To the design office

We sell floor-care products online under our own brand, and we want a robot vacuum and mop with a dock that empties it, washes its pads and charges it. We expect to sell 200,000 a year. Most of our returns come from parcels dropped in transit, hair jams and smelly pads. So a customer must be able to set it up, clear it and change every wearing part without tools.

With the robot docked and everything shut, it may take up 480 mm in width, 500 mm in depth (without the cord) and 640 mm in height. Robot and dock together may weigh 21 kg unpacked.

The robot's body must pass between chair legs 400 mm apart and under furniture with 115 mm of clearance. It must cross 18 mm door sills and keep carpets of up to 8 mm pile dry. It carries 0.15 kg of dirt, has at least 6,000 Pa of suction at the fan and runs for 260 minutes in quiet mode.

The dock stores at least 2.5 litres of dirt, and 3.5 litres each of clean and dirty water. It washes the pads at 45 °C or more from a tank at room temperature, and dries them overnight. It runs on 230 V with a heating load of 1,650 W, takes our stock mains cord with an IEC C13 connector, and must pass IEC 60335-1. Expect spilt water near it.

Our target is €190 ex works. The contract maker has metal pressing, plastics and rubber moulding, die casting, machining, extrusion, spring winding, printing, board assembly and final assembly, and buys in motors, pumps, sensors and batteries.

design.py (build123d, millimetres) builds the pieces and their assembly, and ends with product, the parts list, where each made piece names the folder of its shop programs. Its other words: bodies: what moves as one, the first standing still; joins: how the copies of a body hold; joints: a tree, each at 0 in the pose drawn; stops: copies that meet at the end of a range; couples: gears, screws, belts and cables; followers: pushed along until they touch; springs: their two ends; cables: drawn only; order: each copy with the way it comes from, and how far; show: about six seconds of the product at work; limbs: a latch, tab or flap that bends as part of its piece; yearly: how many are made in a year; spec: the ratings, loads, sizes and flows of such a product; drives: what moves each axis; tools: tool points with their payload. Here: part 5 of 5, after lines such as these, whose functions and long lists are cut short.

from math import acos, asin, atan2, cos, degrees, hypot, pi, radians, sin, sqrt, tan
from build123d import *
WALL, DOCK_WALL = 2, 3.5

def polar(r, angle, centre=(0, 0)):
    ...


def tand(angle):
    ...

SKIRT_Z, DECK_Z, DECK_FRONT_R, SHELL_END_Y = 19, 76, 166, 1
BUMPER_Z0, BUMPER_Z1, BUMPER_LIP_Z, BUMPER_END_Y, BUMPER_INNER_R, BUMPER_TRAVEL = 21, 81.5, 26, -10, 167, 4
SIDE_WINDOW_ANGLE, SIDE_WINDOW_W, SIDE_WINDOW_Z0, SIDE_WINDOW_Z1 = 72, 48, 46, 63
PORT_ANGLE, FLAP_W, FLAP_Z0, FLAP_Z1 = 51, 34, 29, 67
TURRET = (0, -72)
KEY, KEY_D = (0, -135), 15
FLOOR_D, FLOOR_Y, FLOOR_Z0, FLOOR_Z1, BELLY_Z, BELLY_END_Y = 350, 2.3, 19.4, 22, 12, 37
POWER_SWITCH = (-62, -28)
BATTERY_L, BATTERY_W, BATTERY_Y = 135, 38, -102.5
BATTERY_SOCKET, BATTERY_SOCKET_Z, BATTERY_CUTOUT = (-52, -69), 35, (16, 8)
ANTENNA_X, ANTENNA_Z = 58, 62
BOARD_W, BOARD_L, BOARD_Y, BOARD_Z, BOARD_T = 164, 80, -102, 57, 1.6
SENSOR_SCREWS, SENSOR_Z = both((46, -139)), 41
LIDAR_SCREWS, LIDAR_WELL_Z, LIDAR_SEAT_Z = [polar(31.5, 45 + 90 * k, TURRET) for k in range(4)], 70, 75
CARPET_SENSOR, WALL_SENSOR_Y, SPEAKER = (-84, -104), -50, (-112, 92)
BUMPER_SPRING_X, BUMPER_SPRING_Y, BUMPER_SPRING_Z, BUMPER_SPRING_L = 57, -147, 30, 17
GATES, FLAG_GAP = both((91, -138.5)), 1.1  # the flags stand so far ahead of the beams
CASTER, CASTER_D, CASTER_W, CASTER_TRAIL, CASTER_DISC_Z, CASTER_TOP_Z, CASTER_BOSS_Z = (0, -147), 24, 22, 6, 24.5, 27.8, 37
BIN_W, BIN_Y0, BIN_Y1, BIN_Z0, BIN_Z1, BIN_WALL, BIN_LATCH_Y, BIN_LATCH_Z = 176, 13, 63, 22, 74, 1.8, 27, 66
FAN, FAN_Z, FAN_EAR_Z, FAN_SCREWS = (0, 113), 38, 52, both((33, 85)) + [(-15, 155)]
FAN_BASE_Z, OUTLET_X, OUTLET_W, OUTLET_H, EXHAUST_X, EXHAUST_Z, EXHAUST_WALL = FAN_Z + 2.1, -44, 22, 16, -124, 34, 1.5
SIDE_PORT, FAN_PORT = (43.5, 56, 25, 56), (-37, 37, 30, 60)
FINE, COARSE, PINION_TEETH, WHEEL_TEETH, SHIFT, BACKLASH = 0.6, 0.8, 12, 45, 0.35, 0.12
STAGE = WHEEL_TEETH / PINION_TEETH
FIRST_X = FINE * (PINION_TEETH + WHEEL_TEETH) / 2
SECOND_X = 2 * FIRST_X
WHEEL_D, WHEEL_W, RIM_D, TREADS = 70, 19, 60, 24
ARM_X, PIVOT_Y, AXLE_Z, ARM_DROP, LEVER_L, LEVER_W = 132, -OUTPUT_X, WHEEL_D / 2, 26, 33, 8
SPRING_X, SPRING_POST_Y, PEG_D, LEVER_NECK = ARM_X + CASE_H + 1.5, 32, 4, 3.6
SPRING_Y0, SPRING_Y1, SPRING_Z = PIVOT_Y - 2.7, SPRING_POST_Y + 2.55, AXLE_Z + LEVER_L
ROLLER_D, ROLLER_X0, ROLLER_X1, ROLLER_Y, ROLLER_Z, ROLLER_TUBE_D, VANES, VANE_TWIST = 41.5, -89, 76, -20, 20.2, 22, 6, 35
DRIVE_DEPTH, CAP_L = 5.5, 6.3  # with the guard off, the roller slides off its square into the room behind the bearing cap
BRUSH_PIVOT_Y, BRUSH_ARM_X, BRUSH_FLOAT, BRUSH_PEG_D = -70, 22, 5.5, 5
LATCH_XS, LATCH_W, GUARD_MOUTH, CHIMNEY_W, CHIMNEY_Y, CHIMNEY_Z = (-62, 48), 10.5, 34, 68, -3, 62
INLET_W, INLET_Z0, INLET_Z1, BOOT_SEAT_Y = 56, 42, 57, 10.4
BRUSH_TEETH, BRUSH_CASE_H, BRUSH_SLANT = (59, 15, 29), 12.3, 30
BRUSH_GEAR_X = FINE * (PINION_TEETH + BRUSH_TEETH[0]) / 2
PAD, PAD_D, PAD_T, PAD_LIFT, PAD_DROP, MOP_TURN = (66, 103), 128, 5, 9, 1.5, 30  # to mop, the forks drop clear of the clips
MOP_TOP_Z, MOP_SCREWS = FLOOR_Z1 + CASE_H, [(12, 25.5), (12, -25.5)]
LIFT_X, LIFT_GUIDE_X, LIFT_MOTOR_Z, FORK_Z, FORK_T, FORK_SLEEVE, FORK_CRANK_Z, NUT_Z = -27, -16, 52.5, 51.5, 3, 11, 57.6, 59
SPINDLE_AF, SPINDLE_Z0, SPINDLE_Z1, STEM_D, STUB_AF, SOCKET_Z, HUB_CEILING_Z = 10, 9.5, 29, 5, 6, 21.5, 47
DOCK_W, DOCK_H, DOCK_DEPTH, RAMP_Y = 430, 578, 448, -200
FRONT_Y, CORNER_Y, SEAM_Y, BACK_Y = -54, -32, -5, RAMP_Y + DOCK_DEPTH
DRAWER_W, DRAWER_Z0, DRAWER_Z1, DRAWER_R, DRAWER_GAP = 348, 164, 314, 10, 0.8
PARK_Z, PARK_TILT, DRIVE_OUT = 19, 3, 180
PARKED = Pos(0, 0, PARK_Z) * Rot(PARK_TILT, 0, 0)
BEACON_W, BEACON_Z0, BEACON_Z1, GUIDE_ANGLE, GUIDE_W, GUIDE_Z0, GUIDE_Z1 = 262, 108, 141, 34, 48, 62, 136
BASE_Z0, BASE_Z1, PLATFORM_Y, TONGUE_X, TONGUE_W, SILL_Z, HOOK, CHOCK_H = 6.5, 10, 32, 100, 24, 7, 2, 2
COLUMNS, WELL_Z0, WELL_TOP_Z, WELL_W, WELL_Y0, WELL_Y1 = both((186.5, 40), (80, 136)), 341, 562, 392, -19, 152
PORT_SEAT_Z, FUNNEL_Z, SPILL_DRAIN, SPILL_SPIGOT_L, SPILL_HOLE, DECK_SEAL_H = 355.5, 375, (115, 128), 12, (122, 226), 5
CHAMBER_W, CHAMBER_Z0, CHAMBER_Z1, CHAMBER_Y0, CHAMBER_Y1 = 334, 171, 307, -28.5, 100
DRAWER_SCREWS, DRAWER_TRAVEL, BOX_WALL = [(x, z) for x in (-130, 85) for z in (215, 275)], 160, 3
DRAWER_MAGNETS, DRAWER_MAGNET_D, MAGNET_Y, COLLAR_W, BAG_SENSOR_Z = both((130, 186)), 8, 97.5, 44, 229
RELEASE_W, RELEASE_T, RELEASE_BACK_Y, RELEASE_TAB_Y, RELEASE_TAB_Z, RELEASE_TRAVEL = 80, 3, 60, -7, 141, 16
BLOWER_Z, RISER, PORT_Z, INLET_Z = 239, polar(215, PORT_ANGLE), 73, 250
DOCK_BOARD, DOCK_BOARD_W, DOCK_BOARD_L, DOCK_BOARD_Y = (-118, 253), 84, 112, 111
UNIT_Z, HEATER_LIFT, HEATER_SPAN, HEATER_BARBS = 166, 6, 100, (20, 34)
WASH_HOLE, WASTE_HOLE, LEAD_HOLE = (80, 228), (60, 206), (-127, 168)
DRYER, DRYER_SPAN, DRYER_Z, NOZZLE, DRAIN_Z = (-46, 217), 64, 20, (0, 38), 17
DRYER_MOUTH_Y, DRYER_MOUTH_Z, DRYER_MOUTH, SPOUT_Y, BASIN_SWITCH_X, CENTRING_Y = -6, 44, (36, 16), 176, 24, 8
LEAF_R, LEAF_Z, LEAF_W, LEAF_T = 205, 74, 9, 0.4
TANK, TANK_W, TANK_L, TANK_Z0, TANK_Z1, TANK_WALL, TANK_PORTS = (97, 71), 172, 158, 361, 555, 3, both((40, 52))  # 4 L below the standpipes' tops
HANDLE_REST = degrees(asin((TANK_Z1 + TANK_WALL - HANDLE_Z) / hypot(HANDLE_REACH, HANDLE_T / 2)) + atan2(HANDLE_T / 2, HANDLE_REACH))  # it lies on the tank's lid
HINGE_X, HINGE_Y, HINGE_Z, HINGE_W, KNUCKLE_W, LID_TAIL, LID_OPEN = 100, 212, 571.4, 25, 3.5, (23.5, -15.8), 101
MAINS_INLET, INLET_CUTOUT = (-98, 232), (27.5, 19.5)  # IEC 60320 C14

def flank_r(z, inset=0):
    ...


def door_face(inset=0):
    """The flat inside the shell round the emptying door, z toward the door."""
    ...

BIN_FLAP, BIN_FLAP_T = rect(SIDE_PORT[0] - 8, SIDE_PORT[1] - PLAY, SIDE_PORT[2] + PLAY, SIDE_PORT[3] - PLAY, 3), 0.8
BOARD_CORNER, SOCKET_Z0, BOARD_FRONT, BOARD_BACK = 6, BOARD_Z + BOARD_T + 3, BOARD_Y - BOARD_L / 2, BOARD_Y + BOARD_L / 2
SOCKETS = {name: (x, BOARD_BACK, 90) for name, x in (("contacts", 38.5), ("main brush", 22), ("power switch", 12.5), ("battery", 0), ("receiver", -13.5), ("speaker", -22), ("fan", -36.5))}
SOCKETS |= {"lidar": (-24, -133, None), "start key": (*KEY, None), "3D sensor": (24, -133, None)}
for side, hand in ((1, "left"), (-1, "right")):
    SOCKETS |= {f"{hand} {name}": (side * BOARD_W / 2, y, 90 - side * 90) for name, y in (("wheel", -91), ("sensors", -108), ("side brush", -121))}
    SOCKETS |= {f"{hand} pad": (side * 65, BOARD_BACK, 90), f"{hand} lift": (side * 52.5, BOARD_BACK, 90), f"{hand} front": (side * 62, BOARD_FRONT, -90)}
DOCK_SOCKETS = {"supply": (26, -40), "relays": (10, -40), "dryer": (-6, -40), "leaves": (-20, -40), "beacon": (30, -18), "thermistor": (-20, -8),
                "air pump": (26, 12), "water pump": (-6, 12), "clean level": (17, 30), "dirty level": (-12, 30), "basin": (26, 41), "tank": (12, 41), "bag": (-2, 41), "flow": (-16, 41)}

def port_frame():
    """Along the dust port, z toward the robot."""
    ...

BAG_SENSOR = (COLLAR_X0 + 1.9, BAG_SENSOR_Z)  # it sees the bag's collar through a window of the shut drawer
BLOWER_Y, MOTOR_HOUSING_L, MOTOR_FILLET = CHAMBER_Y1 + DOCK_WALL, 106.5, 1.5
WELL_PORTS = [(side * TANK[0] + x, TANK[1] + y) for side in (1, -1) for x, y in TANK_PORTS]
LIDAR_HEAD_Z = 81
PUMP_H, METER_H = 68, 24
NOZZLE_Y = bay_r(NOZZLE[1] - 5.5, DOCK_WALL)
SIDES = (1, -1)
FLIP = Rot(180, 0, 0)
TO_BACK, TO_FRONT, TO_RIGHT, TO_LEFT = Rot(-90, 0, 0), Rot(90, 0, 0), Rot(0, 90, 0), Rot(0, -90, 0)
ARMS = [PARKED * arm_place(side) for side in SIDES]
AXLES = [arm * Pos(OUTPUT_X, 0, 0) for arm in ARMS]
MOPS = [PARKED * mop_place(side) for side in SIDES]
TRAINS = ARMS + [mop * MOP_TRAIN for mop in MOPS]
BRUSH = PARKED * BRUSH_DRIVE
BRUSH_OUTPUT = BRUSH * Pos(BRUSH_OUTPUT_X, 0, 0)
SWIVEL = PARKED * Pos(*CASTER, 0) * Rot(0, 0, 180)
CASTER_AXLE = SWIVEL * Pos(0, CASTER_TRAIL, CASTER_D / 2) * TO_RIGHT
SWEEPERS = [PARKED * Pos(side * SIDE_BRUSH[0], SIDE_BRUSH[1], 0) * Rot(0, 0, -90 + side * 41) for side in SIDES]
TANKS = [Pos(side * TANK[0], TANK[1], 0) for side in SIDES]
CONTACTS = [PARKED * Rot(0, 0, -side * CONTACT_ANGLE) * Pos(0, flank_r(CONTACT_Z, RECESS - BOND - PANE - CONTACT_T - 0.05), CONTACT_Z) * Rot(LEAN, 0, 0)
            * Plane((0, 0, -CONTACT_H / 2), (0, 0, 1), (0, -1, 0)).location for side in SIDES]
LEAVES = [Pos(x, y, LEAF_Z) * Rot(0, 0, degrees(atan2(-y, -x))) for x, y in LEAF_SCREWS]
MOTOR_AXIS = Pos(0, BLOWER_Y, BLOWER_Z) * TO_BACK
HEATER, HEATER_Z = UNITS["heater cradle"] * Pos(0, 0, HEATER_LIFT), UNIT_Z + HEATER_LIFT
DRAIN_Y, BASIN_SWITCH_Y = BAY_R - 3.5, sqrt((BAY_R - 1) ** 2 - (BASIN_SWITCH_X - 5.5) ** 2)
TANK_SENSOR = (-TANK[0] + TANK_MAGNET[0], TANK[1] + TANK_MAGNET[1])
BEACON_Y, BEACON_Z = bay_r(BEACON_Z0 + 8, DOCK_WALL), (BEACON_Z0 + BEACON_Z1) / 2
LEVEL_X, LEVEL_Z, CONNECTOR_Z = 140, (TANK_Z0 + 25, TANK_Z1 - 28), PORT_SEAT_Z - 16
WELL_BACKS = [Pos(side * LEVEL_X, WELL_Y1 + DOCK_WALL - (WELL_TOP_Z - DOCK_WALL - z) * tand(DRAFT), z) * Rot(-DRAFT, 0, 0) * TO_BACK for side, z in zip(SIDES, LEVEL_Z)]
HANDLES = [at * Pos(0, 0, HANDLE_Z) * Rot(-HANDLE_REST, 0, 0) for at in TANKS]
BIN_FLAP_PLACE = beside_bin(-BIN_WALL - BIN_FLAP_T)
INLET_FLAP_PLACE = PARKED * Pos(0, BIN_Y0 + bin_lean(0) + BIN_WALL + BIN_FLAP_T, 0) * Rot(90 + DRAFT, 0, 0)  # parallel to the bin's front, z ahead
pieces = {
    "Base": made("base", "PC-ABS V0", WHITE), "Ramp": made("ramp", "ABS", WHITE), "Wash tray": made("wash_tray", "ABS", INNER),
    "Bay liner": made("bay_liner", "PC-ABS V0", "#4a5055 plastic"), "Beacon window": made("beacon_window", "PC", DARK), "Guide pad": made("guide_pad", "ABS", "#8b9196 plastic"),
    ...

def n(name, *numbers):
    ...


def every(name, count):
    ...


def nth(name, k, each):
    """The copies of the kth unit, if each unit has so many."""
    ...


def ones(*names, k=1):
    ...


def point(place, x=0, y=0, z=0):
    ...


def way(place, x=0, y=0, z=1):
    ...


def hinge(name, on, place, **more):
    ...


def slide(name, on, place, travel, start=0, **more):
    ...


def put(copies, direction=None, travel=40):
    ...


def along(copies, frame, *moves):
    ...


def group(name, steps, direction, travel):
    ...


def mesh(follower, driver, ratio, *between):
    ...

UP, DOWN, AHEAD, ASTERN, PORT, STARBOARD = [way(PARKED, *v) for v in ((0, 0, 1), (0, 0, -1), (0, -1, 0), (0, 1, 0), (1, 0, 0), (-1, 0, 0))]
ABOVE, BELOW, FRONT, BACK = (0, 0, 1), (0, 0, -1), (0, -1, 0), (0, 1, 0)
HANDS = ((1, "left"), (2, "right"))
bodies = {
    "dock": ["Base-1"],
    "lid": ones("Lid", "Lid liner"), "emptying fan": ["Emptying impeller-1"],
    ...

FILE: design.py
joints = [
    slide("robot", "dock", PARKED * TO_FRONT, DRIVE_OUT, lifts_off=True, comes_out=True),  # it drives and steers freely on its wheels; this is its way out of the dock
    hinge("lid", "dock", Pos(0, HINGE_Y, HINGE_Z) * TO_LEFT, range=[0, LID_OPEN], holds_by="hand"),
    slide("drawer", "dock", Pos(0, CHAMBER_Y0, BLOWER_Z) * TO_FRONT, DRAWER_TRAVEL, comes_out=True),  # two pairs of magnets hold it shut with 27 N against its gasket's 8 N
    slide("drawer release", "dock", Pos(0, RELEASE_TAB_Y, DRAWER_Z0) * TO_FRONT, RELEASE_TRAVEL, after={"drawer": RELEASE_TRAVEL}),
    hinge("emptying fan", "dock", MOTOR_AXIS * Pos(0, 0, 30)),
    slide("bumper", "robot", PARKED * Pos(0, -160, FLOOR_Z1) * TO_BACK, BUMPER_TRAVEL),  # off its rest it also sways and yaws in its windows, so that each side trips its own gate
    hinge("lidar", "robot", PARKED * Pos(*TURRET, LIDAR_HEAD_Z)), hinge("fan", "robot", PARKED * Pos(*FAN, FAN_EAR_Z)),
    hinge("caster swivel", "robot", SWIVEL * Pos(0, 0, CASTER_TOP_Z)), hinge("caster roller", "caster swivel", CASTER_AXLE),
    hinge("brush float", "robot", PARKED * Pos(0, BRUSH_PIVOT_Y, FLOOR_Z1) * TO_RIGHT, range=[0, BRUSH_FLOAT], holds_by="load"),
    hinge("main brush", "brush float", BRUSH_OUTPUT), hinge("brush gear", "brush float", BRUSH * Pos(BRUSH_GEAR_X, 0, 6)), hinge("brush rotor", "brush float", BRUSH),
]
couples = [mesh("brush gear", "main brush", -BRUSH_TEETH[2] / BRUSH_TEETH[1], "Brush gear-1", "Brush drive gear-1"), mesh("brush rotor", "brush gear", -BRUSH_TEETH[0] / PINION_TEETH, "Brush pinion-1", "Brush gear-1")]
drives = [
    {"joint": "main brush", "by": ones("Brush motor", "Brush rotor"), "rated": 0.07, "peak": 0.25, "speed": 7800},
    {"joint": "lidar", "by": ones("Lidar base", "Lidar head"), "rated": 0.002, "peak": 0.006, "speed": 1800},
    {"joint": "fan", "by": ones("Fan scroll", "Fan impeller"), "rated": 0.008, "peak": 0.016, "speed": 216000},
    {"joint": "emptying fan", "by": ones("Emptying motor", "Emptying impeller"), "rated": 0.12, "peak": 0.3, "speed": 190000},
]
stops = [{"joint": "lid", "at": 0, "between": ones("Lid", "Front shell")}, {"joint": "lid", "at": LID_OPEN, "between": ones("Lid", "Tank well")},
         *[{"joint": "drawer release", "at": at, "between": ones("Drawer release", "Bay liner")} for at in (0, RELEASE_TRAVEL)],
         *[{"joint": "bumper", "at": at, "between": ones("Bumper", "Guide bush")} for at in (0, BUMPER_TRAVEL)], {"joint": "brush float", "at": 0, "between": ones("Brush housing", "Chassis")}]
springs, followers = [], []
DOOR_HINGE_Z = FLAP_Z1 - 4
limbs = [
    {"name": "door", "of": "Port flap-1", "box": [[80, 100, FLAP_Z0 - 1], [140, 170, DOOR_HINGE_Z]], "at": point(PARKED, *polar(flank_r(DOOR_HINGE_Z), PORT_ANGLE), DOOR_HINGE_Z), "axis": way(PARKED, *polar(1, PORT_ANGLE - 90), 0), "range": [0, 60]},
    {"name": "bin flap", "of": "Bin flap-1", "box": [[SIDE_PORT[0] + 1, 0, -1], [BIN_Y1, BIN_Z1, 2]], "at": point(BIN_FLAP_PLACE, SIDE_PORT[0] + 1, 40, BIN_FLAP_T), "axis": way(BIN_FLAP_PLACE, 0, -1, 0), "range": [0, 70]},
    {"name": "inlet flap", "of": "Inlet flap-1", "box": [[-INLET_W / 2 - 4, 0, -1], [INLET_W / 2 + 4, INLET_Z1 + 1, 2]], "at": point(INLET_FLAP_PLACE, 0, INLET_Z1 + 1, 0), "axis": way(INLET_FLAP_PLACE, 1, 0, 0), "range": [0, 70]},
]

# The ramp stands on the floor and hooks over the base's sill. Top cover, bin, bin lid, filter, brush guard, roller, side brushes, caster roller, pads, tank lids, bag and wash tray
# come off by hand for cleaning, though each is listed with the body that it rides on
joins = [
    *[[c, "Base-1", "glue"] for c in every("Foot", 4)], ["Ramp-1", "Base-1", "rests"], ["Wash tray-1", "Base-1", "rests"], *[[c, "Base-1", "glue"] for c in ones("Drain fitting", "Basin level switch")],
    *[[c, "Bay liner-1", "glue"] for c in ones("Beacon window", "Beacon", "Wash nozzle", "Dust port", "Port seal", "Basin seal", "Dryer duct") + every("Guide pad", 2)],
    ["Riser pipe-1", "Dust port-1", "glue"], *[["Dust elbow-1", c, "press"] for c in ones("Riser pipe", "Bag chamber")], *[[c, "Bag chamber-1", "glue"] for c in ones("Drawer gasket", "Bag sensor")],
    ["Motor cushion-1", "Bag chamber-1", "glue"], ["Motor cushion-2", "Motor housing-1", "glue"], ["Mains inlet-1", "Rear shell-1", "snap"], *[[c, "Bag chamber-1", "glue"] for c in every("Chamber magnet", 2)],
    ["Lid liner-1", "Lid-1", "weld"], ["Float valve-1", "Standpipe-3", "glue"], ["Vent valve-1", "Standpipe-1", "glue"], ["Waste valve-1", "Standpipe-2", "glue"], ["Tank magnet-1", "Dirty water tank-1", "glue"],
    *[[c, "Drawer box-1", "glue"] for c in every("Drawer magnet", 2)], ["Dust bag-1", "Drawer box-1", "rests"],
    *[[c, f"Tank port-{k}", "press"] for k, c in enumerate(("Hose connector-1", "Waste connector-1", "Hose connector-2"), 1)],
    *[[c, "Tank well-1", "press"] for c in every("Tank port", 3) + every("Hinge pin", 2)], *[[c, "Tank well-1", "glue"] for c in every("Level sensor", 2) + ones("Tank sensor", "Deck seal")],
    *[[c, "Upper shell-1", "glue"] for c in every("Shell magnet", 4) + ones("Start key", "Power switch", "Rear window strip", "Dock receiver", "Port flap")],
    *[[c, "Top cover-1", "glue"] for c in every("Cover magnet", 4)], *[ones("Cover magnet", "Shell magnet", k=k) + ["magnet"] for k in (1, 2, 3, 4)],
    *[[c, "Rear window strip-1", "glue"] for c in every("Charging contact", 2)],
    ["Turret cap-1", "Turret window-1", "snap"], ["Turret disc-1", "Turret cap-1", "glue"], *[[c, "Bumper-1", "glue"] for c in ["Front window-1"] + every("Side window", 2)],
    *[[c, "Chassis-1", "glue"] for c in every("Cliff sensor", 6) + every("Bumper light gate", 2) + ones("Carpet sensor", "Speaker", "Antenna")], ["Battery socket-1", "Chassis-1", "snap"],
    *[[c, "Chassis-1", "weld"] for c in ones("Fan duct", "Emptying duct")], ["Fan gasket-1", "Fan duct-1", "glue"], ["Exhaust duct-1", "Fan scroll-1", "press"], ["Muffler-1", "Exhaust duct-1", "glue"],
    ["Dust bin-1", "Chassis-1", "rests"], ["Bin lid-1", "Dust bin-1", "snap"], ["Bin lid gasket-1", "Bin lid-1", "glue"], ["Bin flap-1", "Dust bin-1", "glue"], ["Inlet flap-1", "Dust bin-1", "glue"], ["Filter gasket-1", "Dust bin-1", "glue"],
    ["Filter gasket-2", "Fan duct-1", "glue"], *[[c, "Emptying duct-1", "glue"] for c in ones("Side gasket", "Door gasket")], *[[c, "Battery-1", "glue"] for c in every("Battery pad", 2)], ["Caster axle-1", "Caster fork-1", "press"],
    ["Brush guard-1", "Brush housing-1", "snap"], ["Scraper-1", "Brush guard-1", "glue"], ["Brush pinion-1", "Brush rotor-1", "press"],
    ["Inlet boot-1", "Brush housing-1", "press"],  # only its bead follows the brush; its flange stays in its slot in the chassis
    ["Roller bearing outer ring-1", "Brush gear case-1", "press"], ["Roller bearing outer ring-2", "Bearing cap-1", "press"], ["Roller bearing inner ring-1", "Brush drive gear-1", "press"],
    ["Roller bearing inner ring-2", "Idle plug-1", "press"], ["Roller sleeve-1", "Roller tube-1", "press"], *[[c, "Roller tube-1", "glue"] for c in ones("Drive plug", "Idle plug")],
]

for k, name, tank_name in ((1, "clean tank", "Clean water tank-1"), (2, "dirty tank", "Dirty water tank-1")):
    joints += [slide(name, "dock", TANKS[k - 1] * Pos(0, 0, TANK_Z0), 230, lifts_off=True, comes_out=True, after={"lid": LID_OPEN}),
               hinge(name + " handle", name, HANDLES[k - 1] * TO_LEFT, range=[0, round(180 - 2 * HANDLE_REST, 1)], holds_by="hand", after={"lid": LID_OPEN})]
    joins += [[f"Tank gasket-{k}", f"Tank lid-{k}", "glue"], [f"Tank gasket-{k}", tank_name, "press"], [f"Tank lid-{k}", tank_name, "snap"],
              *[[c, tank_name, "press"] for c in nth("Handle pin", k, 2)], *[[c, tank_name, "glue"] for c in (ones("Standpipe", "Tank valve") if k == 1 else n("Standpipe", 2, 3))]]

for k, hand in HANDS:
    side, arm, mop = SIDES[k - 1], ARMS[k - 1], MOPS[k - 1]
    cover, hood = f"{hand.title()} arm cover-1", f"{hand.title()} wheel hood-1"
    swing, wheel, spin, lift, sweep = [f"{hand} {name}" for name in ("wheel arm", "wheel", "pad", "pad lift", "side brush")]
    bodies |= {
        swing: ones("Wheel arm", "Wheel motor", "Wheel bearing outer ring", k=k) + [cover] + nth("Arm screw", k, 3) + nth("Motor screw", k, 2) + nth("Gear pin", k, 2),
        wheel: ones("Wheel gear", "Wheel bearing inner ring", "Wheel hub", "Tyre", "Wheel screw", k=k),
        spin: ones("Spindle gear", "Spindle bearing inner ring", "Pad spring", k=k),
        f"{hand} spindle": ones("Spindle", "Spindle clip", "Spindle magnet", "Pad plate", "Pad stub", "Mop pad", k=k),
        lift: ones("Lift fork", "Lift nut", k=k), f"{hand} lift screw": ones("Lift screw", k=k),
        sweep: ones("Side brush shaft", "Side brush", "Side brush magnet", k=k) + nth("Bristle tuft", k, 3),
    }
    joints += [
        hinge(swing, "robot", arm * FLIP if side > 0 else arm, range=[0, ARM_DROP], holds_by="load", lifted=True, after={"robot": DRIVE_OUT}),
        hinge(wheel, swing, AXLES[k - 1] if side > 0 else AXLES[k - 1] * FLIP),
        hinge(spin, "robot", mop * Pos(0, 0, MOP_TOP_Z)), slide(lift, "robot", mop * Pos(LIFT_GUIDE_X, 0, FORK_Z), PAD_LIFT, -PAD_DROP),
        slide(f"{hand} spindle", spin, mop * Pos(0, 0, SPINDLE_Z1), PAD_LIFT, -PAD_DROP), hinge(f"{hand} lift screw", "robot", mop * Pos(LIFT_X, 0, LIFT_MOTOR_Z)),
        hinge(sweep, "robot", SWEEPERS[k - 1] * Pos(0, 0, FLOOR_Z1)),
    ]
    for output, carrier, unit, rotor, gear, sense in ((wheel, swing, k, "Wheel rotor", "Wheel gear", side), (spin, "robot", k + 2, "Pad rotor", "Spindle gear", -1)):
        train, stages = TRAINS[unit - 1], [f"{output} {stage}" for stage in ("second gear", "first gear", "rotor")]
        second, first, driver = ones("Second gear", "First gear", "Pinion", k=unit)
        bodies |= dict(zip(stages, ([second], [first], [driver, f"{rotor}-{k}"])))
        joints += [hinge(stage, carrier, train * Pos(x, 0, 8)) for stage, x in zip(stages, (SECOND_X, FIRST_X, 0))]
        couples += [mesh(stages[0], output, -sense * STAGE, second, f"{gear}-{k}"), mesh(stages[1], stages[0], -STAGE, first, second), mesh(stages[2], stages[1], -STAGE, driver, first)]
        joins += [[driver, f"{rotor}-{k}", "press"]]
    couples += [mesh(f"{hand} lift screw", lift, -360 / 0.7, f"Lift screw-{k}", f"Lift nut-{k}")]
    followers += [{"joint": f"{hand} spindle", "between": ones("Spindle clip", "Lift fork", k=k), "toward": -1}]
    drives += [
        {"joint": wheel, "by": ones("Wheel motor", "Wheel rotor", k=k), "rated": 0.3, "peak": 1, "speed": 490},
        {"joint": spin, "by": ones("Pad motor", "Pad rotor", k=k), "rated": 0.22, "peak": 0.8, "speed": 1080},
        {"joint": lift, "by": ones("Lift motor", "Lift screw", k=k), "rated": 15, "peak": 40, "speed": 6},
        {"joint": sweep, "by": ones("Side brush motor", "Side brush shaft", k=k), "rated": 0.03, "peak": 0.1, "speed": 960},
    ]
    stops += [{"joint": swing, "at": at, "between": [cover, hood]} for at in (0, ARM_DROP)]
    stops += [{"joint": lift, "at": -PAD_DROP, "between": ones("Lift fork", "Pad gear case", k=k)}, {"joint": lift, "at": PAD_LIFT, "between": ones("Lift fork", "Lift guide pin", k=k)}]
    springs += [
        {"copy": f"Wheel spring-{k}", "from": ["robot", point(PARKED, side * SPRING_X, SPRING_Y1, SPRING_Z)], "to": [swing, point(PARKED, side * SPRING_X, SPRING_Y0, SPRING_Z)]},
        {"copy": f"Bumper spring-{k}", "from": ["robot", point(PARKED, side * BUMPER_SPRING_X, BUMPER_SPRING_Y, BUMPER_SPRING_Z)], "to": ["bumper", point(PARKED, side * BUMPER_SPRING_X, BUMPER_SPRING_Y - BUMPER_SPRING_L, BUMPER_SPRING_Z)]},
        {"copy": f"Pad spring-{k}", "from": [spin, point(mop, z=HUB_CEILING_Z)], "to": [f"{hand} spindle", point(mop, z=SPINDLE_Z1)]},
    ]
    joins += [[f"{a}-{k}", f"{b}-{k}", how] for a, b, how in (
        ("Wheel bearing outer ring", "Wheel arm", "press"), ("Wheel bearing inner ring", "Wheel gear", "press"), ("Tyre", "Wheel hub", "overmould"),
        ("Spindle bearing outer ring", "Pad gear case", "press"), ("Spindle bearing inner ring", "Spindle gear", "press"), ("Lift guide pin", "Pad gear case", "press"), ("Lift nut", "Lift fork", "press"),
        ("Spindle clip", "Spindle", "snap"), ("Spindle magnet", "Spindle", "glue"), ("Pad stub", "Spindle magnet", "magnet"), ("Side brush magnet", "Side brush", "glue"), ("Side brush shaft", "Side brush magnet", "magnet"), ("Pad stub", "Pad plate", "press"), ("Mop pad", "Pad plate", "glue"))]  # the pad clings to hook tape that is glued on its plate
    joins += [[c, hood, "glue"] for c in ones("Wall sensor", "Wheel drop switch", k=k)] + [[c, f"Side brush-{k}", "glue"] for c in nth("Bristle tuft", k, 3)]
    joins += [[c, f"Pad gear case-{k}", "press"] for c in nth("Gear pin", k + 2, 2)]


# Order of assembly
def train_steps(unit, case, motor, rotor, bearing, gear):
    """Bearing, motor, pins and gears go into a case that lies on its motor face."""
    inside, k = way(TRAINS[unit - 1]), (unit - 1) % 2 + 1
    return [put(f"{case}-{k}"), put(ones(bearing + " inner ring", bearing + " outer ring", k=k), inside, 25), put(ones(motor, rotor, k=k), [-v for v in inside], 45),
            put(nth("Motor screw", unit, 2), inside, 25), put(f"Pinion-{unit}", inside, 25), put(nth("Gear pin", unit, 2), inside, 25),
            put(f"First gear-{unit}", inside, 25), put(f"Second gear-{unit}", inside, 25), put(f"{gear}-{k}", inside, 40)]


robot_steps = [put("Chassis-1"), put(every("Cliff sensor", 6) + every("Bumper light gate", 2) + ones("Carpet sensor", "Speaker"), UP, 60), put(ones("Fan duct", "Emptying duct"), UP, 60), put("Fan gasket-1", UP),
               put("Filter gasket-2", AHEAD, 8), put("Side gasket-1", STARBOARD, 8), put("Door gasket-1", way(PARKED * door_face()), 8), put("Antenna-1", AHEAD, 8), put("Battery socket-1", DOWN, 30)]
for k, hand in HANDS:
    out, inboard = (PORT, STARBOARD)[::SIDES[k - 1]]
    robot_steps += group(hand + " wheel unit", train_steps(k, "Wheel arm", "Wheel motor", "Wheel rotor", "Wheel bearing", "Wheel gear") + [
        put(f"{hand.title()} arm cover-1", out), put(nth("Arm screw", k, 3), out, 20),
        *group(hand + " wheel", [put(f"Wheel hub-{k}"), put(f"Tyre-{k}", inboard, 25)], inboard, 50), put(f"Wheel screw-{k}", inboard, 20)], UP, 80)
    robot_steps += [put(f"{hand.title()} wheel hood-1", UP, 60), put(f"Wheel spring-{k}", UP, 20), put(f"Wheel drop switch-{k}", UP, 20), put(f"Wall sensor-{k}", out, 30)]
    robot_steps += group(hand + " pad unit", train_steps(k + 2, "Pad gear case", "Pad motor", "Pad rotor", "Spindle bearing", "Spindle gear") + [
        put(ones("Lift motor", "Lift screw", k=k), DOWN, 55), put(nth("Lift motor screw", k, 2), UP, 25), put(f"Pad spring-{k}", DOWN, 35),
        *group(hand + " fork", [put(f"Lift fork-{k}"), put(f"Lift nut-{k}", way(MOPS[k - 1], -1, 0, 0), 12)], UP, 25), put(f"Lift guide pin-{k}", UP, 35),
        put(f"Spindle-{k}", DOWN, 50), put(f"Spindle clip-{k}", way(MOPS[k - 1], -1, 0, 0), 5), put(f"Spindle magnet-{k}", DOWN, 20)], UP, 70)
    robot_steps += [put(ones("Side brush motor", "Side brush shaft", k=k), UP, 60)]
robot_steps += [put(every("Hood screw", 6) + every("Pad case screw", 4) + every("Side motor screw", 4), UP, 60)]
robot_steps += group("brush unit", [
    put("Brush housing-1"), put("Inlet boot-1", ASTERN, 15),
    *group("brush drive", [put("Brush gear case-1"), put(ones("Roller bearing inner ring", "Roller bearing outer ring"), PORT, 20), put(ones("Brush motor", "Brush rotor"), STARBOARD, 20), put(every("Brush motor screw", 2), PORT, 20),
                           put("Brush drive gear-1", PORT, 30), put("Brush pinion-1", PORT, 15), put("Brush gear pin-1", PORT, 20), put("Brush gear-1", PORT, 20), put("Brush gear cover-1", PORT, 15),
                           put(every("Gear cover screw", 3), PORT, 15)], PORT, 60),
    put(every("Gear case screw", 2), PORT, 25)], UP, 80)
robot_steps += [
    {"group": "roller", "steps": [put("Roller tube-1"), put("Roller sleeve-1", PORT, 170), put("Drive plug-1", PORT, 20), put("Idle plug-1", STARBOARD, 20),
                                  *group("cap", [put("Bearing cap-1"), put(ones("Roller bearing inner ring", "Roller bearing outer ring", k=2), PORT, 10)], STARBOARD, 15)]},
    along("@roller", PARKED, (-DRIVE_DEPTH - 0.5, 0, 0), (0, 0, -50)),
    put("Brush guard-1", DOWN, 25), put("Scraper-1", DOWN, 10), put(every("Pivot clamp", 2), UP, 60), put(every("Clamp screw", 2), UP, 60),
    *group("fan", [put(ones("Fan scroll", "Fan impeller")), *group("exhaust", [put("Exhaust duct-1"), along("Muffler-1", PARKED, (0, 0, -2), (-25, 0, 0))], STARBOARD, 15)], UP, 50), put(every("Fan screw", 3), UP),
    *group("caster", [put("Caster fork-1"), put("Caster roller-1", DOWN, 25), put("Caster axle-1", PORT, 35)], DOWN, 45), put("Caster washer-1", UP), put("Caster screw-1", UP),
    put(every("Bumper spring", 2), UP, 30), put("Front 3D sensor-1", UP), put(every("Sensor screw", 2), UP),
    *group("bumper", [put("Bumper-1"), put("Front window-1", AHEAD, 15), *[put(f"Side window-{k}", way(PARKED, *polar(1, SIDES[k - 1] * SIDE_WINDOW_ANGLE - 90), 0), 10) for k, hand in HANDS]], AHEAD, 190),
    along(n("Guide bush", 1, 2), PARKED, (0, 0, 4), (0, 4, 0), (0, 0, 70)), along(n("Guide bush", 3, 4), PARKED, (0, 0, 4), (0, 20, 0), (0, 0, 70)), put(every("Guide screw", 4), DOWN, 25),
    put("Main board-1", UP), put(every("Board screw", 4), UP),
    *group("shell", [put("Upper shell-1"), put(every("Shell magnet", 4) + ones("Start key", "Power switch"), UP, 15), put("Rear window strip-1", ASTERN, 15), put("Dock receiver-1", AHEAD, 20),
                     *[put(f"Charging contact-{k}", way(CONTACTS[k - 1], z=-1), 12) for k, hand in HANDS], put("Port flap-1", ASTERN, 10),
                     put(ones("Lidar base", "Lidar head"), UP, 25), put("Turret window-1", UP, 30), put(every("Lidar screw", 4), UP, 35), put("Turret cap-1", UP, 15), put("Turret disc-1", UP, 10)], UP, 70),
    put(every("Upper shell screw", 6), UP, 20), *group("battery", [put("Battery-1"), put("Battery pad-1", PORT, 10), put("Battery pad-2", STARBOARD, 10)], DOWN, 50), put("Bottom cover-1", DOWN, 30), put(every("Bottom cover screw", 6), DOWN, 20),
]
for k, hand in HANDS:
    robot_steps += group(hand + " side brush", [put(f"Side brush-{k}"), put(nth("Bristle tuft", k, 3), DOWN, 10), put(f"Side brush magnet-{k}", DOWN, 10)], DOWN, 20)
    robot_steps += group(hand + " pad", [put(f"Pad plate-{k}"), put(f"Pad stub-{k}", DOWN, 25), put(f"Mop pad-{k}", DOWN, 10)], DOWN, 25)
robot_steps += group("bin", [put("Dust bin-1"), along("Filter gasket-1", PARKED, (0, -4, 0), (0, 0, 55)), along("Bin flap-1", PARKED, (-4, 0, 0), (0, 0, 55)), along("Inlet flap-1", PARKED, (0, 4, 0), (0, 0, 55)), put("Filter-1", UP, 55),
                             *group("bin lid", [put("Bin lid-1"), put("Bin lid gasket-1", DOWN, 15)], UP, 15)], UP, 60)
robot_steps += group("top cover", [put("Top cover-1"), put(every("Cover magnet", 4), DOWN, 10)], UP, 35)

TO_PORT = way(port_frame())
order = [
    put("Base-1"), put(every("Foot", 4), BELOW, 10), put("Drain fitting-1", FRONT, 18), put("Basin level switch-1", BACK, 15), put("Wash tray-1", ABOVE, 30),
    *group("bay", [put("Bay liner-1"), put("Beacon window-1", FRONT, 230), *[put(f"Guide pad-{k}", (*polar(-1, 90 + SIDES[k - 1] * (GUIDE_ANGLE - 90)), 0), 20) for k in (1, 2)],
                   put(ones("Beacon", "Wash nozzle", "Dryer duct"), BACK, 35), put("Basin seal-1", BELOW, 20), put("Dust port-1", [-v for v in TO_PORT], 20), put("Port seal-1", TO_PORT, 15)], ABOVE, 160),
    put(every("Liner screw", 6), BELOW, 20), *[put(f"Contact leaf-{k}", way(LEAVES[k - 1], 1, 0, 0), 25) for k in (1, 2)], put(every("Leaf screw", 2), ABOVE, 20),
    put("Dryer-1", BACK, 70), put(every("Dryer screw", 2), ABOVE, 100),
    put("Machine frame-1", ABOVE, 30), put(every("Roof screw", 4) + every("Frame screw", 2), ABOVE, 220), put("Riser pipe-1", ABOVE, 260), put("Dust elbow-1", ABOVE, 150),
    put(ones("Power supply", "Relay module", "Heater cradle", "Water pump", "Air pump", "Flow meter"), ABOVE, 200), put(every("Unit screw", 12), ABOVE, 200),
    put("Flow heater-1", ABOVE, 200), put(every("Heater screw", 2), ABOVE, 200), put("Drawer release-1", ABOVE, 50),
    *group("chamber", [put("Bag chamber-1"), put("Drawer gasket-1", FRONT, 10), put(every("Chamber magnet", 2), FRONT, 135), put(ones("Motor cushion", "Dock board", "Bag sensor"), BACK, 20), put(every("Dock board screw", 4), BACK, 20), put(ones("Emptying motor", "Emptying impeller"), BACK, 20),
                       *group("motor housing", [put("Motor housing-1"), put("Motor cushion-2", FRONT, 35)], BACK, 110), put(every("Motor housing screw", 4), BACK, 20)], FRONT, 280),
    put(every("Chamber screw", 2), ABOVE, 200),
    *group("well", [put("Tank well-1"), put(every("Tank port", 3) + ["Deck seal-1"], ABOVE, 30), put(every("Hose connector", 2) + ones("Waste connector", "Tank sensor"), BELOW, 10),
                    put(every("Level sensor", 2), BACK, 15)], ABOVE, 30), put(every("Well screw", 4), ABOVE, 20),
    put("Front shell-1", FRONT, 60), put(n("Front shell screw", 1, 2), BELOW, 20), put(n("Front shell screw", 3, 4, 5, 6), ABOVE, 20), put(n("Front shell screw", 7, 8, 9), BACK, 300),
    put("Rear shell-1", BACK, 260), put(n("Rear shell screw", 1, 2, 3, 4), BELOW, 20), put(n("Rear shell screw", 5, 6, 7, 8), ABOVE, 20), put("Mains inlet-1", BACK, 25),
]
for k, tank_name, fittings in ((1, "Clean water tank-1", [put(ones("Standpipe", "Tank valve"), ABOVE, 200), put("Vent valve-1", ABOVE, 35)]),
                               (2, "Dirty water tank-1", [put(n("Standpipe", 2, 3), ABOVE, 200), put(ones("Float valve", "Waste valve"), ABOVE, 35), put("Tank magnet-1", BELOW, 10)])):
    order += group(f"tank {k}", [put(tank_name), *fittings, *group(f"tank lid {k}", [put(f"Tank lid-{k}"), put(f"Tank gasket-{k}", BELOW, 25)], ABOVE, 25),
                                 put(f"Tank handle-{k}", way(HANDLES[k - 1], 0, -1, 0), 100), *[put(c, (side, 0, 0), 12) for c, side in zip(nth("Handle pin", k, 2), SIDES)]], ABOVE, 230)
order += [{"group": "lid", "steps": [put("Lid-1"), put("Lid liner-1", BELOW, 20)]},
          {"put": ["@lid"], "turn": {"at": [0, HINGE_Y, HINGE_Z], "axis": [-1, 0, 0], "angle": 75}, "from": list(ABOVE), "travel": 50},
          *[along(f"Hinge pin-{k}", Location(), (-side * 34, 0, 0), (0, 4.8, 0), (0, 0, 15)) for k, side in enumerate(SIDES, 1)],
          *group("drawer", [put("Drawer front-1"), put("Drawer box-1", BACK, 20), put(every("Drawer screw", 4), BACK, 20), put(every("Drawer magnet", 2), BACK, 10), put("Dust bag-1", ABOVE, 135)], FRONT, DRAWER_TRAVEL),
          along("Ramp-1", Location(), (0, 0, HOOK + 0.2), (0, -20, 0)), *group("robot", robot_steps, AHEAD, 390)]


# Wiring and hoses
def route(d, finish, corners, frame=Location(), first="dock", last=None, own=2):
    """A cable along straights with bends of a little over three diameters; its last points ride on the body last."""
    corners = [Vector(c) for c in corners]
    ways = [(b - a).normalized() for a, b in zip(corners, corners[1:])]
    stations = [(corners[0], ways[0])]
    for corner, before, after in zip(corners[1:], ways, ways[1:]):
        reach = 3.15 * d * tand(before.get_angle(after) / 2)
        stations += [(corner - before * reach, before), (corner + after * reach, after)]
    stations += [(corners[-1], ways[-1])]
    owners = [first] * (len(stations) - own) + [last or first] * own
    return {"d": d, "finish": finish, "through": [[body, point(frame, *at), way(frame, *heading)] for body, (at, heading) in zip(owners, stations)]}


def cores(d, colour, corners, single, *riding):
    """A lead of d overall: a coloured and a black core side by side."""
    if single:
        return [route(d, colour + " plastic", corners, *riding)]
    return [route(round(0.6 * d, 1), finish + " plastic", [Vector(c) + Vector(1, 1, 1) * (0.21 * d * k) for c in corners], *riding) for finish, k in ((colour, 1), ("black", -1))]


def lead(d, colour, socket, *corners, side=1, to=None, single=False):
    """From a socket of the main board; side -1 mirrors the corners."""
    x, y, facing = SOCKETS[socket]
    mouth = (x, y, SOCKET_Z0 if facing is not None else SOCKET_Z0 + 2)
    return cores(d, colour, [mouth] + [(side * x, y, z) for x, y, z in corners], single, PARKED, "robot", to, 1)


def dock_lead(d, colour, socket, reach, *corners, single=False):
    """From a socket of the dock board; a list of colours gives one core from each pin."""
    x, z = DOCK_BOARD[0] - DOCK_SOCKETS[socket][0], DOCK_BOARD[1] + DOCK_SOCKETS[socket][1]
    corners = [(x, DOCK_BOARD_Y + BOARD_T + 6, z), (x, reach, z), *corners]
    if isinstance(colour, list):
        return [route(d, finish + " plastic", [Vector(c) + Vector(-2.5, 1.2, 1.2) * (k - (len(colour) - 1) / 2) for c in corners]) for k, finish in enumerate(colour)]
    return cores(d, colour, corners, single)


def mains(colours, step, *corners):
    """Cores of 1 mm2 side by side."""
    return [route(2.4, colour + " plastic", [Vector(c) + Vector(step) * k for c in corners]) for k, colour in enumerate(colours)]


def hose(d, *corners):
    return route(d, "#e8ecee rubber", corners)


LOW, HIGH, NIPPLE_Z = SOCKET_Z0, 68, CONNECTOR_Z - 11
PAIR, EARTHED = ("brown", "blue"), ("brown", "blue", "yellow")

# Robot rails: VBAT 14.8 V 6 A from the battery through its socket and the board's fuse; VIN 20 V 2 A from the two contacts, plus on the left, to the charger,
#   which runs on VIN alone and so wakes a flat pack;
#   5 V 2 A from the board's converter (lidar, 3D sensor, lift motors, carpet sensor, amplifier); 3.3 V 0.3 A (controller, small sensors).
# Wheel motors with their encoders and pad motors with a shunt that tells a jam: a bridge each on VBAT; lift motors with their encoders: a bridge each on 5 V;
#   main and side brush motors: a low-side switch each, with such a shunt; fan: its own driver, 3 A on doubled pins of VBAT, with speed command and tacho.
# Cliff, wall, wheel drop, bumper and carpet sensors, dock receiver, start key: controller inputs. The power switch enables the converter;
#   without it every bridge is off, and the controller stops them when a wheel drops. Each has the lead that is named after its socket.
# Dock rails: 230 V 10 A from the inlet through the relay module's fuse to the supply and to the earthed emptying motor and heater (a relay each);
#   20 V 6 A from the supply to the dock board, which switches the relay coils, both pumps, the dryer and the contact leaves, 4.6 A with all on;
#   3.3 V for its controller, the beacon, both level sensors, the basin's level switch, the tank and bag sensors, the flow meter and the heater's thermistor.
# The leaves carry only a sensing current until the dock finds the robot's input across them; then it switches them on.
# The robot calls for emptying, washing and drying by infrared, from its dock receiver to the beacon. The dock empties only with the drawer shut on a bag,
#   pumps only with the dirty tank in and the basin below its switch, and heats only while water flows and the emptying motor is off.
# The leads of the units on the upper shell have a loop, so that they are plugged in with the shell held 70 above the chassis.
cables = [
    *lead(3.2, "red", "battery", (0, -53, LOW), (-12, -53, 50.5), (*BATTERY_SOCKET, 50.5), (*BATTERY_SOCKET, BATTERY_SOCKET_Z + WALL + 5)),
    *cores(3.2, "red", [(BATTERY_SOCKET[0], BATTERY_Y + BATTERY_W / 2, 16.7), (*BATTERY_SOCKET, 16.7), (*BATTERY_SOCKET, BATTERY_SOCKET_Z - 9)], False, PARKED, "robot"),
    route(1.1, "black plastic", [(44, -111, LOW), (44, -111, 70), (ANTENNA_X, -98, 70), (ANTENNA_X, -4, 70), (ANTENNA_X, 3, ANTENNA_Z), (ANTENNA_X, BIN_Y0 - 2.8, ANTENNA_Z)], PARKED, "robot"),
    *lead(2, "red", "main brush", (22, -53, LOW), (22, -53, 33), (43, -53, 33), to="brush float"),
    *lead(2.5, "yellow", "fan", (-36.5, -52, LOW), (-96, -46, LOW), (-96, 120, LOW), (-45, 120, 67.6), (-12, 120, 67.6)),
    *lead(1.5, "white", "speaker", (-22, -48, LOW), (-103, -41, LOW), (-103, 78, LOW), (-108, 92, LOW), (-108, 92, FLOOR_Z1 + 9)),
    *lead(1.5, "blue", "receiver", (-13.5, -44, LOW), (-99.5, -36, LOW), (-99.5, 130, LOW), (-12, 134, HIGH), (-6, 170, HIGH)),
    *lead(1.2, "white", "power switch", (12.5, -40, LOW), (-88, -33, LOW), (-88, -6, LOW), (POWER_SWITCH[0], -6, LOW), (*POWER_SWITCH, LOW), (*POWER_SWITCH, DECK_Z - 8)),
    *lead(1.6, "red", "contacts", (38.5, -44, LOW), (103, -33, HIGH), (103, 112, HIGH), (56, 139, 70.7), (63.4, 157, 70.7), single=True),
    *lead(1.6, "black", "contacts", (38.5, -33, LOW + 2), (-45, -36, LOW + 3), (-103, -36, HIGH), (-103, 112, HIGH), (-56, 139, 70.7), (-63.4, 157, 70.7), single=True),
    *lead(2, "white", "lidar", (*SOCKETS["lidar"][:2], 70), (-68, -122, 70), (-68, -88.5, 70), (-46, -88.5, 65), (0, -88.5, 65), (0, -88.5, LIDAR_WELL_Z + 0.5)),
    *lead(1.5, "white", "start key", (*KEY, 68), (12, -123, 68), (68, -120, 69), (68, KEY[1], 72.5), (6, KEY[1], 72.5)),
    *lead(1.2, "white", "3D sensor", (24, -133, 70), (24, -151, 70), (24, -151, SENSOR_Z + 24)),
    *lead(1.2, "white", "right sensors", (-89, -108, LOW), (-89, -108, FLOOR_Z1 + 12)),
]
for side, (k, hand) in zip(SIDES, HANDS):
    cables += [
        *lead(2.5, "yellow", hand + " wheel", (99.7, -91, LOW), (99.7, PIVOT_Y, LOW), (99.7, PIVOT_Y, AXLE_Z + 11.2), side=side, to=hand + " wheel arm"),
        *lead(2, "red", hand + " side brush", (91, -121, LOW), (104, -116, LOW), (104, -116, FLOOR_Z1 + 32), side=side),
        *lead(2, "red", hand + " pad", (65, -53, LOW + 1), (99.5, -48, HIGH), (99.5, 108, HIGH), (62, 135, HIGH), (47.5, 145.3, HIGH), side=side),
        *lead(1.5, "green", hand + " lift", (52.5, -49, LOW + 2), (96, -41, HIGH), (96, 69.2, HIGH), (85.5, 69.2, HIGH), (85.5, 69.2, 25), (82, 75.3, 25), side=side),
        *lead(1.2, "white", hand + " sensors", (92, -108, LOW), (137, -89, LOW), (137, -89, FLOOR_Z1 + 10), side=side),
        *lead(1.2, "blue", hand + " sensors", (90, -107, LOW), (147, -81, LOW), (147, -71.5, LOW), side=side),
        *lead(1.2, "grey", hand + " sensors", (94, -109, LOW), (143, -86, LOW), (155.2, -66, LOW), (159, WALL_SENSOR_Y, LOW), (159, WALL_SENSOR_Y, FLOOR_Z1 + 35), side=side),
        *lead(1.2, "white", hand + " sensors", (94, -109, LOW + 1), (143, -86, LOW + 1.5), (155.2, -66, LOW + 1.5), (165, -20, LOW), (158, 52, LOW), (158, 52, FLOOR_Z1 + 10), side=side),
        *lead(1.2, "white", hand + " front", (62, -149, LOW), (62, -149, 37.5), (36, -158, 37.5), (36, -158, FLOOR_Z1 + 10), side=side),
        *lead(1.2, "blue", hand + " front", (63, -148, LOW), (80, -146, 52), (87, GATES[0][1], 46), (87, GATES[0][1], FLOOR_Z1 + 14), side=side),
    ]
cables += [
    *mains(EARTHED, (7, 0, 0), (-105, BACK_Y - 20, MAINS_INLET[1]), (-105, 203, MAINS_INLET[1]), (-105, 203, UNIT_Z + 24)),
    *mains(PAIR, (0, -4, 0), (-113, 196, UNIT_Z + 24), (-113, 196, 208), (-150, 196, 208), (-150, 196, UNIT_Z + 30)),
    *mains(EARTHED, (0, 3, 0), (-77, 196, UNIT_Z + 24), (-77, 196, 214), (-41, 223, 214), (-41, 223, HEATER_Z + 30)),
    *mains(EARTHED, (0, 0, 3), (-73, 180, 178), (-60, 180, 178), (-60, 180, 236), (-60, 236, 236), (0, 236, 236), (0, BLOWER_Y + 101.2, 236)),
    *dock_lead(1.8, ["red", "black"], "supply", 150, (-144, 150, UNIT_Z + 30)),
    *dock_lead(1.4, ["red", "grey", "white"], "relays", 150, (-108, 176, 213), (-108, 176, UNIT_Z + 24)),
    *dock_lead(1.6, ["red", "blue", "black"], "dryer", 140, (-124, 166, 207), (-124, 166, 135), (-46, 225, 135), (-46, 225, DRYER_Z + 99.5)),
    *dock_lead(1.6, "black", "leaves", 158, (-127, 171, 203), (-127, 171, 95), (-78.4, 194, 95), (-78.4, 194, LEAF_Z + LEAF_T), single=True),
    *dock_lead(1.6, "red", "leaves", 162, (-130, 170, 200), (-130, 170, 142), (-60, 200, 142), (0, 208, 142), (78.4, 194, 142), (78.4, 194, LEAF_Z + LEAF_T), single=True),
    *dock_lead(1.6, "blue", "beacon", 165, (-130, 165, 222), (-130, 165, BEACON_Z), (-95, 195, BEACON_Z), (-10, 209, BEACON_Z), (-10, BEACON_Y + 8, BEACON_Z)),
    *dock_lead(1.6, "white", "thermistor", 180, (-55, 218, 221), (-18, 218, 221), (-18, 218, HEATER_Z + 28)),
    *dock_lead(2, "red", "water pump", 161, (-112, 161, 288), (66, 161, 288), (66, 161, 190), (80.2, 175.2, 190)),
    *dock_lead(2, "red", "air pump", 157, (-144, 157, 291), (176, 157, 291), (176, 157, 190), (176, 135.9, 190)),
    *dock_lead(1.6, "blue", "clean level", 180, (-135, 180, 340), (LEVEL_X, 180, 340), (LEVEL_X, 180, LEVEL_Z[0]), point(WELL_BACKS[0], z=5)),
    *dock_lead(1.6, "blue", "dirty level", 184, (-LEVEL_X, 184, 330), (-LEVEL_X, 184, LEVEL_Z[1]), point(WELL_BACKS[1], z=5)),
    *dock_lead(1.6, "green", "basin", 134, (-154, 138, 270), (-154, 142, 225), (-122, 172, 212), (-122, 172, 130), (-70, 197, 130), (-20, 215, 130), (BASIN_SWITCH_X, 215, 130),
               (BASIN_SWITCH_X, 215, DRAIN_Z), (BASIN_SWITCH_X, BASIN_SWITCH_Y + 10, DRAIN_Z)),
    *dock_lead(1.6, "green", "tank", 128, (-126, 128, 326), (TANK_SENSOR[0], 100, 326), (*TANK_SENSOR, 326), (*TANK_SENSOR, WELL_Z0 - 4)),
    *dock_lead(1.6, "green", "bag", 165, (-100, 165, 286), (105, 165, 286), (105, 165, BAG_SENSOR_Z), (105, 135, BAG_SENSOR_Z), (BAG_SENSOR[0], 122, BAG_SENSOR_Z), (BAG_SENSOR[0], BLOWER_Y + 5, BAG_SENSOR_Z)),
    *dock_lead(1.6, "green", "flow", 169, (-90, 169, 286), (100, 169, 286), (140, 190, 286), (140, 190, 180), (140, 196, 180)),
    # clean water: tank, pump, flow meter, heater, nozzle; waste: drain to tank; air: dirty tank to pump; spills: well to floor. Each hose goes on over its barb and has a spring clamp
    hose(7, (*WELL_PORTS[1], NIPPLE_Z), (*WELL_PORTS[1], 305), (57, 185, 305), (83, 185, 270), (83, 185, UNIT_Z + PUMP_H + 10)),
    hose(7, (97, 185, UNIT_Z + PUMP_H + 10), (97, 185, 272), (147, 210, 272), (147, 210, UNIT_Z + METER_H + 10)),
    hose(7, (133, 210, UNIT_Z + METER_H + 10), (133, 210, 256), (HEATER_BARBS[0], 226, 256), (HEATER_BARBS[0], 226, HEATER_Z + 40)),
    hose(7, (HEATER_BARBS[1], 226, HEATER_Z + 40), (HEATER_BARBS[1], 226, 235), (*WASH_HOLE, 235), (*WASH_HOLE, NOZZLE[1]), (NOZZLE[0], 229, NOZZLE[1]), (NOZZLE[0], NOZZLE_Y + 11, NOZZLE[1])),
    hose(9, (0, DRAIN_Y + 13.5, DRAIN_Z), (0, 234, DRAIN_Z), (0, 234, 72), (*WASTE_HOLE, 130), (*WASTE_HOLE, 300), (-57, 183, 300), (*WELL_PORTS[2], 299), (*WELL_PORTS[2], NIPPLE_Z)),
    hose(7, (*WELL_PORTS[3], NIPPLE_Z), (*WELL_PORTS[3], 306), (-125, 172, 318), (176, 172, 318), (176, 115, 300), (176, 115, UNIT_Z + PUMP_H + 10)),
    hose(7, (*SPILL_DRAIN, WELL_Z0 - SPILL_SPIGOT_L), (*SPILL_DRAIN, 306), (*SPILL_HOLE, 302), (*SPILL_HOLE, BASE_Z0 - 1.5)),
]

TURNS = 360 / (pi * WHEEL_D)


def working(seconds, **more):
    """Brushes, pads, fan and lidar run on; seconds counts from the start."""
    return {"main brush": 1080 * seconds, "fan": 1440 * seconds, "lidar": 720 * seconds, "left side brush": -540 * seconds, "right side brush": 540 * seconds,
            "left pad": 540 * seconds, "right pad": -540 * seconds, **more}


def driven(distance, drop=0):
    """On the ramp the sprung arms let the wheels drop."""
    return {"robot": distance, "left wheel": distance * TURNS, "right wheel": distance * TURNS, "caster roller": -distance * 360 / (pi * CASTER_D), "left wheel arm": drop, "right wheel arm": drop}


def lifted(height):
    return {"left pad lift": height, "right pad lift": height}


def released(distance):
    return {"drawer release": distance, "drawer": distance}


IN_BIN = point(PARKED, 0, (BIN_Y0 + BIN_Y1) / 2 - 8, 45)
flows = [
    {"of": "air", "in": point(PARKED, 0, ROLLER_Y + 4, CHIMNEY_Z - 12), "out": IN_BIN, "open": {"inlet flap": 70}, "bore": 12},
    {"of": "air", "in": point(PARKED, 20, BIN_Y1 + 7, 45), "out": point(PARKED, EXHAUST_X - 4, 106, 44), "bore": 3},
    {"of": "air", "in": IN_BIN, "out": [RISER[0], CHAMBER_Y1 - 30, INLET_Z], "open": {"door": 60, "bin flap": 70}, "bore": 8},
]

product = {
    "name": "Robot vacuum and mop with service dock",
    "yearly": 200000,
    "pieces": pieces, "bodies": bodies, "joins": joins, "joints": joints, "stops": stops, "couples": couples, "followers": followers, "springs": springs, "limbs": limbs,
    "drives": drives, "cables": cables, "order": order,
    "tools": [{"on": "Dust bin-1", "at": point(PARKED, 0, (BIN_Y0 + BIN_Y1) / 2, BIN_Z0 + 1), "payload_kg": 0.15}],
    "show": [
        {"move": {"left pad": 360, "right pad": -360, "lidar": 360, "emptying fan": 1440, "door": 45, "bin flap": 60, "inlet flap": 60}, "seconds": 0.7},
        {"move": {**lifted(PAD_LIFT), "door": 0, "bin flap": 0}, "seconds": 0.6},
        {"move": working(0.7, **driven(60)), "seconds": 0.7},
        {"move": working(2, **driven(DRIVE_OUT, 4.5), **released(RELEASE_TRAVEL)), "seconds": 1.3},
        {"move": working(3, **lifted(0), bumper=BUMPER_TRAVEL, lid=80, drawer=120), "seconds": 1.2},
        {"move": working(4, **lifted(PAD_LIFT), bumper=0, lid=0, drawer=RELEASE_TRAVEL), "seconds": 1},
        {"move": working(5, **driven(60), **released(0)), "seconds": 1},
        {"move": working(5.5, **driven(0), **{"inlet flap": 0}), "seconds": 0.5},
    ],
    "spec": {"size": [DOCK_W, DOCK_DEPTH, DOCK_H], "grams": 18400, "volts": 230, "watts": 1650, "hot": {"Flow heater-1": 90}, "flows": flows},
}
